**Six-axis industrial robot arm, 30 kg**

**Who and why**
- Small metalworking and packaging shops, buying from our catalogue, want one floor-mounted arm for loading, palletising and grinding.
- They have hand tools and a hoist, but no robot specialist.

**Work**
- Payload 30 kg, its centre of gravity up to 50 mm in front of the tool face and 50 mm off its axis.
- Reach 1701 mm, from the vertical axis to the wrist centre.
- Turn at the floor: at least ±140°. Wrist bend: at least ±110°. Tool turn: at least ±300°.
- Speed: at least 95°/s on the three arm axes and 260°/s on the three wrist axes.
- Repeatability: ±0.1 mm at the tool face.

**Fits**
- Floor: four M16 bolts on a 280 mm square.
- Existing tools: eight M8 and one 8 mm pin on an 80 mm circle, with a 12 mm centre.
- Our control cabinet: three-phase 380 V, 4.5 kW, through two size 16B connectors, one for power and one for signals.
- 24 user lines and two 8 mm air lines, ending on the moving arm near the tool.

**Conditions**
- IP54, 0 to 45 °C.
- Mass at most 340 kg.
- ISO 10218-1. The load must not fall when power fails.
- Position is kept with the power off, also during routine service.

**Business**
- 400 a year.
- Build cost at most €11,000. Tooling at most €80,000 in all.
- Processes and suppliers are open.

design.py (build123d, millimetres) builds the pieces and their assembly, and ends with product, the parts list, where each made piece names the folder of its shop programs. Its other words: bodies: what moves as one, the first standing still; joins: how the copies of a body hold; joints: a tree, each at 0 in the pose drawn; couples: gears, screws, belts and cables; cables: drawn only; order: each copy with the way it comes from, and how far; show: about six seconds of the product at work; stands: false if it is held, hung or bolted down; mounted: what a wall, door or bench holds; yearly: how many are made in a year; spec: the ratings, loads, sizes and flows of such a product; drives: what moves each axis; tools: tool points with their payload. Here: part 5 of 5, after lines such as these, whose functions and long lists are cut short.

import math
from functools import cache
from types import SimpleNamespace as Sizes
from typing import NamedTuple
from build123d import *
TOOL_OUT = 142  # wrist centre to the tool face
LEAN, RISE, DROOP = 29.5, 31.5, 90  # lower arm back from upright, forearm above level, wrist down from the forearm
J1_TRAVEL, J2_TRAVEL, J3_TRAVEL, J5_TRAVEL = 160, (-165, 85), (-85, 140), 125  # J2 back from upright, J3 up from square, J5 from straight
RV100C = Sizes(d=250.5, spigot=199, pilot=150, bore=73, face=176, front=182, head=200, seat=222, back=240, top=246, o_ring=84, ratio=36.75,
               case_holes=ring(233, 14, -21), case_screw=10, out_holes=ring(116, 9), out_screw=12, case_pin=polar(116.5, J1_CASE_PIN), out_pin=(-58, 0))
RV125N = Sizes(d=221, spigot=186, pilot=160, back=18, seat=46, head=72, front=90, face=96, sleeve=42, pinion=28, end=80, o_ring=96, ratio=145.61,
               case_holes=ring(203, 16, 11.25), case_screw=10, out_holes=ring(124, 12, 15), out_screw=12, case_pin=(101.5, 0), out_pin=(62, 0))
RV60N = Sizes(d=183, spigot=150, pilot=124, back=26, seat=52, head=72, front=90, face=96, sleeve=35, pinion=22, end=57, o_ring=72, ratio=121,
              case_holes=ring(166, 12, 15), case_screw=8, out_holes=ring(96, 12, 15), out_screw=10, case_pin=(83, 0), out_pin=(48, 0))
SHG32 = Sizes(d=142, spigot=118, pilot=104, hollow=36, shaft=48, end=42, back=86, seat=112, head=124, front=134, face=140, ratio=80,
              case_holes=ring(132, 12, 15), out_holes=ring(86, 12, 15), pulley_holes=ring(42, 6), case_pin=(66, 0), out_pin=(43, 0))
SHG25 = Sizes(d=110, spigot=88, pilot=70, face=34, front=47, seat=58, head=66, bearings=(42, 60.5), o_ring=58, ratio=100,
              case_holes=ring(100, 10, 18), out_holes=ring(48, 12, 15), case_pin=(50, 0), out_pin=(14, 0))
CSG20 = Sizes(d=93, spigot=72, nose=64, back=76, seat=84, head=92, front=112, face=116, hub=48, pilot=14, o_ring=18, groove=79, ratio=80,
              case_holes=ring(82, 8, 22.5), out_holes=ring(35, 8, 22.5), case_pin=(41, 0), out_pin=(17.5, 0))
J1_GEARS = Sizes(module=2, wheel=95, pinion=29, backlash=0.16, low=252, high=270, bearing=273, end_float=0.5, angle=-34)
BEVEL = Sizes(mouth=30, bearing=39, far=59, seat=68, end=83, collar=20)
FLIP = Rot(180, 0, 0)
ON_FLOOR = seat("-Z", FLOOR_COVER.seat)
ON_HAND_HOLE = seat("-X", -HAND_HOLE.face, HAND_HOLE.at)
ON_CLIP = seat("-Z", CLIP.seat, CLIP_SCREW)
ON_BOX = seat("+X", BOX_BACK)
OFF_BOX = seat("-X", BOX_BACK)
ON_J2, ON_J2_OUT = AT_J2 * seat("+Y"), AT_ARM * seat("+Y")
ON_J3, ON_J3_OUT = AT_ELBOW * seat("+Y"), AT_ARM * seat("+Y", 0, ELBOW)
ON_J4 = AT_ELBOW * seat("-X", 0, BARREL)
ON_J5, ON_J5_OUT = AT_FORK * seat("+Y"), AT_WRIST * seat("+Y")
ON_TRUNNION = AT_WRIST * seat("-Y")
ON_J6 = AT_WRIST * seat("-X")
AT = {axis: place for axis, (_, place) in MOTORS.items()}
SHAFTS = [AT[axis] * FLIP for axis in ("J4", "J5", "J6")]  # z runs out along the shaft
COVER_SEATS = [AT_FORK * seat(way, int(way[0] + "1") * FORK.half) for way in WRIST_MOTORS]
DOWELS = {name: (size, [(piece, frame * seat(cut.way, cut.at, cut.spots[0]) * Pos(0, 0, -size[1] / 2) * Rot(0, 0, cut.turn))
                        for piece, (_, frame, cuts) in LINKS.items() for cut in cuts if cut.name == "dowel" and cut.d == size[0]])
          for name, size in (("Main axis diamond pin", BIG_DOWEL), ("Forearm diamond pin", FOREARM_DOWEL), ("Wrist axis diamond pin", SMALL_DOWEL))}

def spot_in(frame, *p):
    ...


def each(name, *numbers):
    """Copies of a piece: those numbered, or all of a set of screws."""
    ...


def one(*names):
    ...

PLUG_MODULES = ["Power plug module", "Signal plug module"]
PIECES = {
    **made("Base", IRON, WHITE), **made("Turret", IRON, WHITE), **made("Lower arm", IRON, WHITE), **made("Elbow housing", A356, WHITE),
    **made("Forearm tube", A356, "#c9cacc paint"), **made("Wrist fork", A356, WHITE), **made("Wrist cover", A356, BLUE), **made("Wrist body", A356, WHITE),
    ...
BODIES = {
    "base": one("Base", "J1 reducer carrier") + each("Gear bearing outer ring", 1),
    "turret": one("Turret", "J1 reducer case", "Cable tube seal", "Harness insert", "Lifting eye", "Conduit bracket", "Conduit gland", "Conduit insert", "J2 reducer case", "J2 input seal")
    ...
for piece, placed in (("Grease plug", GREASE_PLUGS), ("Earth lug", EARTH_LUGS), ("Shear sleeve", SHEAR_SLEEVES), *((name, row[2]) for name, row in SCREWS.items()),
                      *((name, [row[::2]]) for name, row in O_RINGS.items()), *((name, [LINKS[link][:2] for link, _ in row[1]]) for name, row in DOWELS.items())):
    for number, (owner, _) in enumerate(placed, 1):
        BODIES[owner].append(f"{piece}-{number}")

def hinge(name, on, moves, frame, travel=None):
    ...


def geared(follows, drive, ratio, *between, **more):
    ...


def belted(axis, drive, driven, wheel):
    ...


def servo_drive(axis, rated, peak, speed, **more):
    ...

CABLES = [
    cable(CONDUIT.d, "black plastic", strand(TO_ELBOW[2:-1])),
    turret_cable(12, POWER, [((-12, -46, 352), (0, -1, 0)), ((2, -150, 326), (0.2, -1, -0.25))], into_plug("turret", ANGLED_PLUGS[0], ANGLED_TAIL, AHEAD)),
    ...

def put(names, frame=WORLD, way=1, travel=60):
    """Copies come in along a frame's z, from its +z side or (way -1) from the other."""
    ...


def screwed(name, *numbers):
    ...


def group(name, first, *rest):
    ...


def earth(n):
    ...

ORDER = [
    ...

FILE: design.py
    group("connector plate", "Connector plate-1", put(each("Air union", 1, 2), ON_BOX), put(each("Plug housing", 1, 2), ON_BOX), screwed("Plug housing screw"),
          *(put([f"{name}-{n}" for name in PLUG_MODULES], OFF_BOX) for n in (1, 2, 3, 4)),
          put(each("Board spacer", 1, 2, 3, 4), OFF_BOX), put("Battery board-1", OFF_BOX), screwed("Board screw"), put("Cell pad-1", OFF_BOX),
          put("Encoder cell-1", OFF_BOX), put("Encoder cell-2", OFF_BOX), put("Cell clamp-1", OFF_BOX), screwed("Cell clamp screw")),
    put("Box gasket-1", ON_BOX), put("Junction box-1", ON_BOX), screwed("Box retaining screw"),
    put("Box gasket-2", ON_BOX), put("@connector plate", ON_BOX), screwed("Junction box screw"), put(each("Plug hood", 1, 2), ON_BOX),
    *earth(1), put("Harness clip-1", ON_CLIP, travel=100), screwed("Harness clip screw"), put("Floor gasket-1", ON_FLOOR), put("Floor cover-1", ON_FLOOR), screwed("Floor cover screw"),
    put("Hand hole gasket-1", ON_HAND_HOLE), put("Hand hole cover-1", ON_HAND_HOLE), screwed("Hand hole screw"),
    *(put(name, ON_J3) for name in ("User plate gasket-1", "User plate-1")), screwed("User plate screw"), put("Conduit gland-2", ON_J3), screwed("Elbow gland screw"),
    put("Conduit insert-2", ON_J3), put(one("User socket") + each("Air union", 3, 4), ON_J3), put("Wrist connector-1", ON_J4, -1, 110),
    screwed("Wrist connector screw"), *(put(name, ON_J4, -1) for name in ("Elbow gasket-1", "Elbow cover-1")), screwed("Elbow cover screw"), put("Cable gland-1", ON_J4, -1),
    *(step for n, place in enumerate(COVER_SEATS, 1)
      for step in (put(f"Cover gasket-{n}", place), put(f"Wrist cover-{n}", place), screwed("Wrist cover screw", *range(8 * n - 7, 8 * n + 1)))),
]

product = {
    "name": "Six-axis industrial robot arm, 30 kg",
    "yearly": 400,
    "pieces": PIECES,
    "bodies": BODIES,
    "joins": [
        *([seal, seat_of, "press"] for seal, seat_of in (("Cable tube seal-1", "Turret-1"), ("J2 input seal-1", "Turret-1"), ("J3 input seal-1", "J3 motor plate-1"),
                                                          ("J6 seal-1", "Retaining ring-1"), ("Cross shaft seal-1", "Wrist trunnion-1"), ("Harness insert-1", "Turret-1"),
                                                          ("Conduit insert-1", "Conduit gland-1"), ("Conduit insert-2", "Conduit gland-2"))),
        ["Gear bearing inner ring-1", "J1 reducer input-1", "press"],
        ["Gear bearing inner ring-2", "Centre gear-1", "press"], ["Support bearing outer ring-1", "Bearing carrier-1", "press"],
        *([f"Bevel bearing outer ring-{n}", ("Wrist trunnion-1", "Bearing housing-1")[n > 2], "press"] for n in (1, 2, 3, 4)),
        *([f"Stop pad-{n}", block, "glue"] for n, block in enumerate(each("Stop block", 1, 1, 2, 3) + one("J3 stop block", "J5 stop block", "J5 stop block"), 1)),
        *([f"{name}-{n}", f"{link}-1", "press"] for name, (_, placed) in DOWELS.items() for n, (link, _) in enumerate(placed, 1)),
        *([module, f"Plug housing-{n}", "snap"] for n, name in enumerate(PLUG_MODULES, 1) for module in each(name, 1, 2, 3, 4)),
        ["Cell pad-1", "Connector plate-1", "glue"], ["Fold pad-1", "J3 buffer-1", "glue"], ["Tube liner-1", "Cable tube-1", "rests"],
    ],
    "joints": [
        hinge("J1", "base", "turret", Pos(0, 0, RV100C.seat), [-J1_TRAVEL, J1_TRAVEL]),
        hinge("J2", "turret", "lower arm", ON_J2 * Pos(0, 0, RV125N.head), [end - LEAN for end in J2_TRAVEL]),
        hinge("J3", "lower arm", "elbow", ON_J3 * Pos(0, 0, RV60N.head), [end - RISE + LEAN for end in J3_TRAVEL]),
        # J4 and J6 turn fully round, so only the controller's limits end their ranges
        hinge("J4", "elbow", "forearm", ON_J4 * Pos(0, 0, SHG32.head), [-180, 180]),
        hinge("J5", "forearm", "wrist", ON_J5, [DROOP - J5_TRAVEL, DROOP + J5_TRAVEL]),
        hinge("J6", "wrist", "flange", ON_J6 * Pos(0, 0, CSG20.front), [-360, 360]),
        hinge("centre gear", "turret", "centre gear", Pos(0, 0, J1_GEARS.high)),
        hinge("J1 rotor", "turret", "J1 rotor", AT["J1"]), hinge("J2 rotor", "turret", "J2 rotor", AT["J2"] * FLIP), hinge("J3 rotor", "elbow", "J3 rotor", AT["J3"] * FLIP),
        hinge("J4 input", "elbow", "J4 input", ON_J4 * Pos(0, 0, SHG32.back)), hinge("J4 rotor", "elbow", "J4 rotor", SHAFTS[0]),
        hinge("J5 input", "forearm", "J5 input", ON_J5 * Pos(0, 0, SHG25.head)), hinge("J5 rotor", "forearm", "J5 rotor", SHAFTS[1]),
        hinge("J6 input", "wrist", "J6 input", ON_J6 * Pos(0, 0, BEVEL.far)), hinge("J6 cross shaft", "wrist", "J6 cross shaft", ON_TRUNNION * Pos(0, 0, BEVEL.far)),
        hinge("J6 rotor", "forearm", "J6 rotor", SHAFTS[2]),
    ],
    "couples": [
        geared("centre gear", "J1", -RV100C.ratio, *one("J1 reducer input", "J1 reducer carrier"), unit=True),
        geared("J1 rotor", "centre gear", -J1_GEARS.wheel / J1_GEARS.pinion, *one("J1 pinion", "Centre gear")),
        geared("J2 rotor", "J2", RV125N.ratio, *one("J2 reducer input", "J2 reducer carrier"), unit=True),
        geared("J3 rotor", "J3", -RV60N.ratio, *one("J3 reducer input", "J3 reducer carrier"), unit=True),
        geared("J4 input", "J4", -SHG32.ratio, *one("J4 reducer input", "J4 reducer output"), unit=True), belted("J4", "J4 input", "Pulley-1", "J4 pulley-1"),
        geared("J5 input", "J5", -SHG25.ratio, *one("J5 reducer input", "J5 reducer output"), unit=True), belted("J5", "J5 input", "Pulley-2", "Pulley-4"),
        geared("J6 input", "J6", -CSG20.ratio, *one("J6 reducer input", "J6 reducer output"), unit=True),
        # tilting J5 rolls the mitre gears on each other and turns J6 by 1/80 of the tilt, which the controller takes out; a couple has one drive only
        geared("J6 cross shaft", "J6 input", -1, *each("Mitre gear", 1, 2)), belted("J6", "J6 cross shaft", "Pulley-3", "Pulley-5"),
    ],
    # motor torque x ratio x efficiency, or the reducer's rating where that is less. With the rated load at full reach the controller
    # holds the tool to 6.5 m/s2, which keeps the J1 and J4 reducers' bearings under their allowed moments of 2450 and 580 N m
    "drives": [servo_drive("J1", 750, 2200, 148), servo_drive("J2", 1225, 3060, 109), servo_drive("J3", 465, 1390, 172), servo_drive("J4", 142, 395, 300),
               servo_drive("J5", 87, 204, 300), servo_drive("J6", 36, 96, 375, **{"with": "J5"})],
    "tools": [{"on": "Tool flange-1", "at": spot_in(ON_J6, 0, 0, TOOL_OUT), "payload_kg": 30}],
    "cables": CABLES,
    "order": ORDER,
    "show": [{"move": {"J1": -45, "J2": -65, "J3": 20, "J5": 15}, "seconds": 1.5}, {"move": {"J2": -30, "J3": 10, "J6": 90}, "seconds": 0.8},
             {"move": {"J1": 120, "J4": 90, "J5": 130, "J6": -180}, "seconds": 1.8}, {"move": {"J2": -70, "J3": 35, "J4": 0, "J5": 5}, "seconds": 1.2},
             {"move": {"J1": 0, "J2": 0, "J3": 0, "J5": 0, "J6": 0}, "seconds": 1.5}],
    # the machined sole is bolted to a steel floor plate; the enclosed J4 to J6 motors shed their heat through their plates and the castings
    "stands": False,
    "mounted": ["Base-1"],
    "spec": {"grams": 305000, "volts": 380, "watts": 4500, "ip": 54, "celsius": [0, 45], "mates": [["Tool flange-1", "PCD 80"], ["Base-1", "holes 280"]]},
}
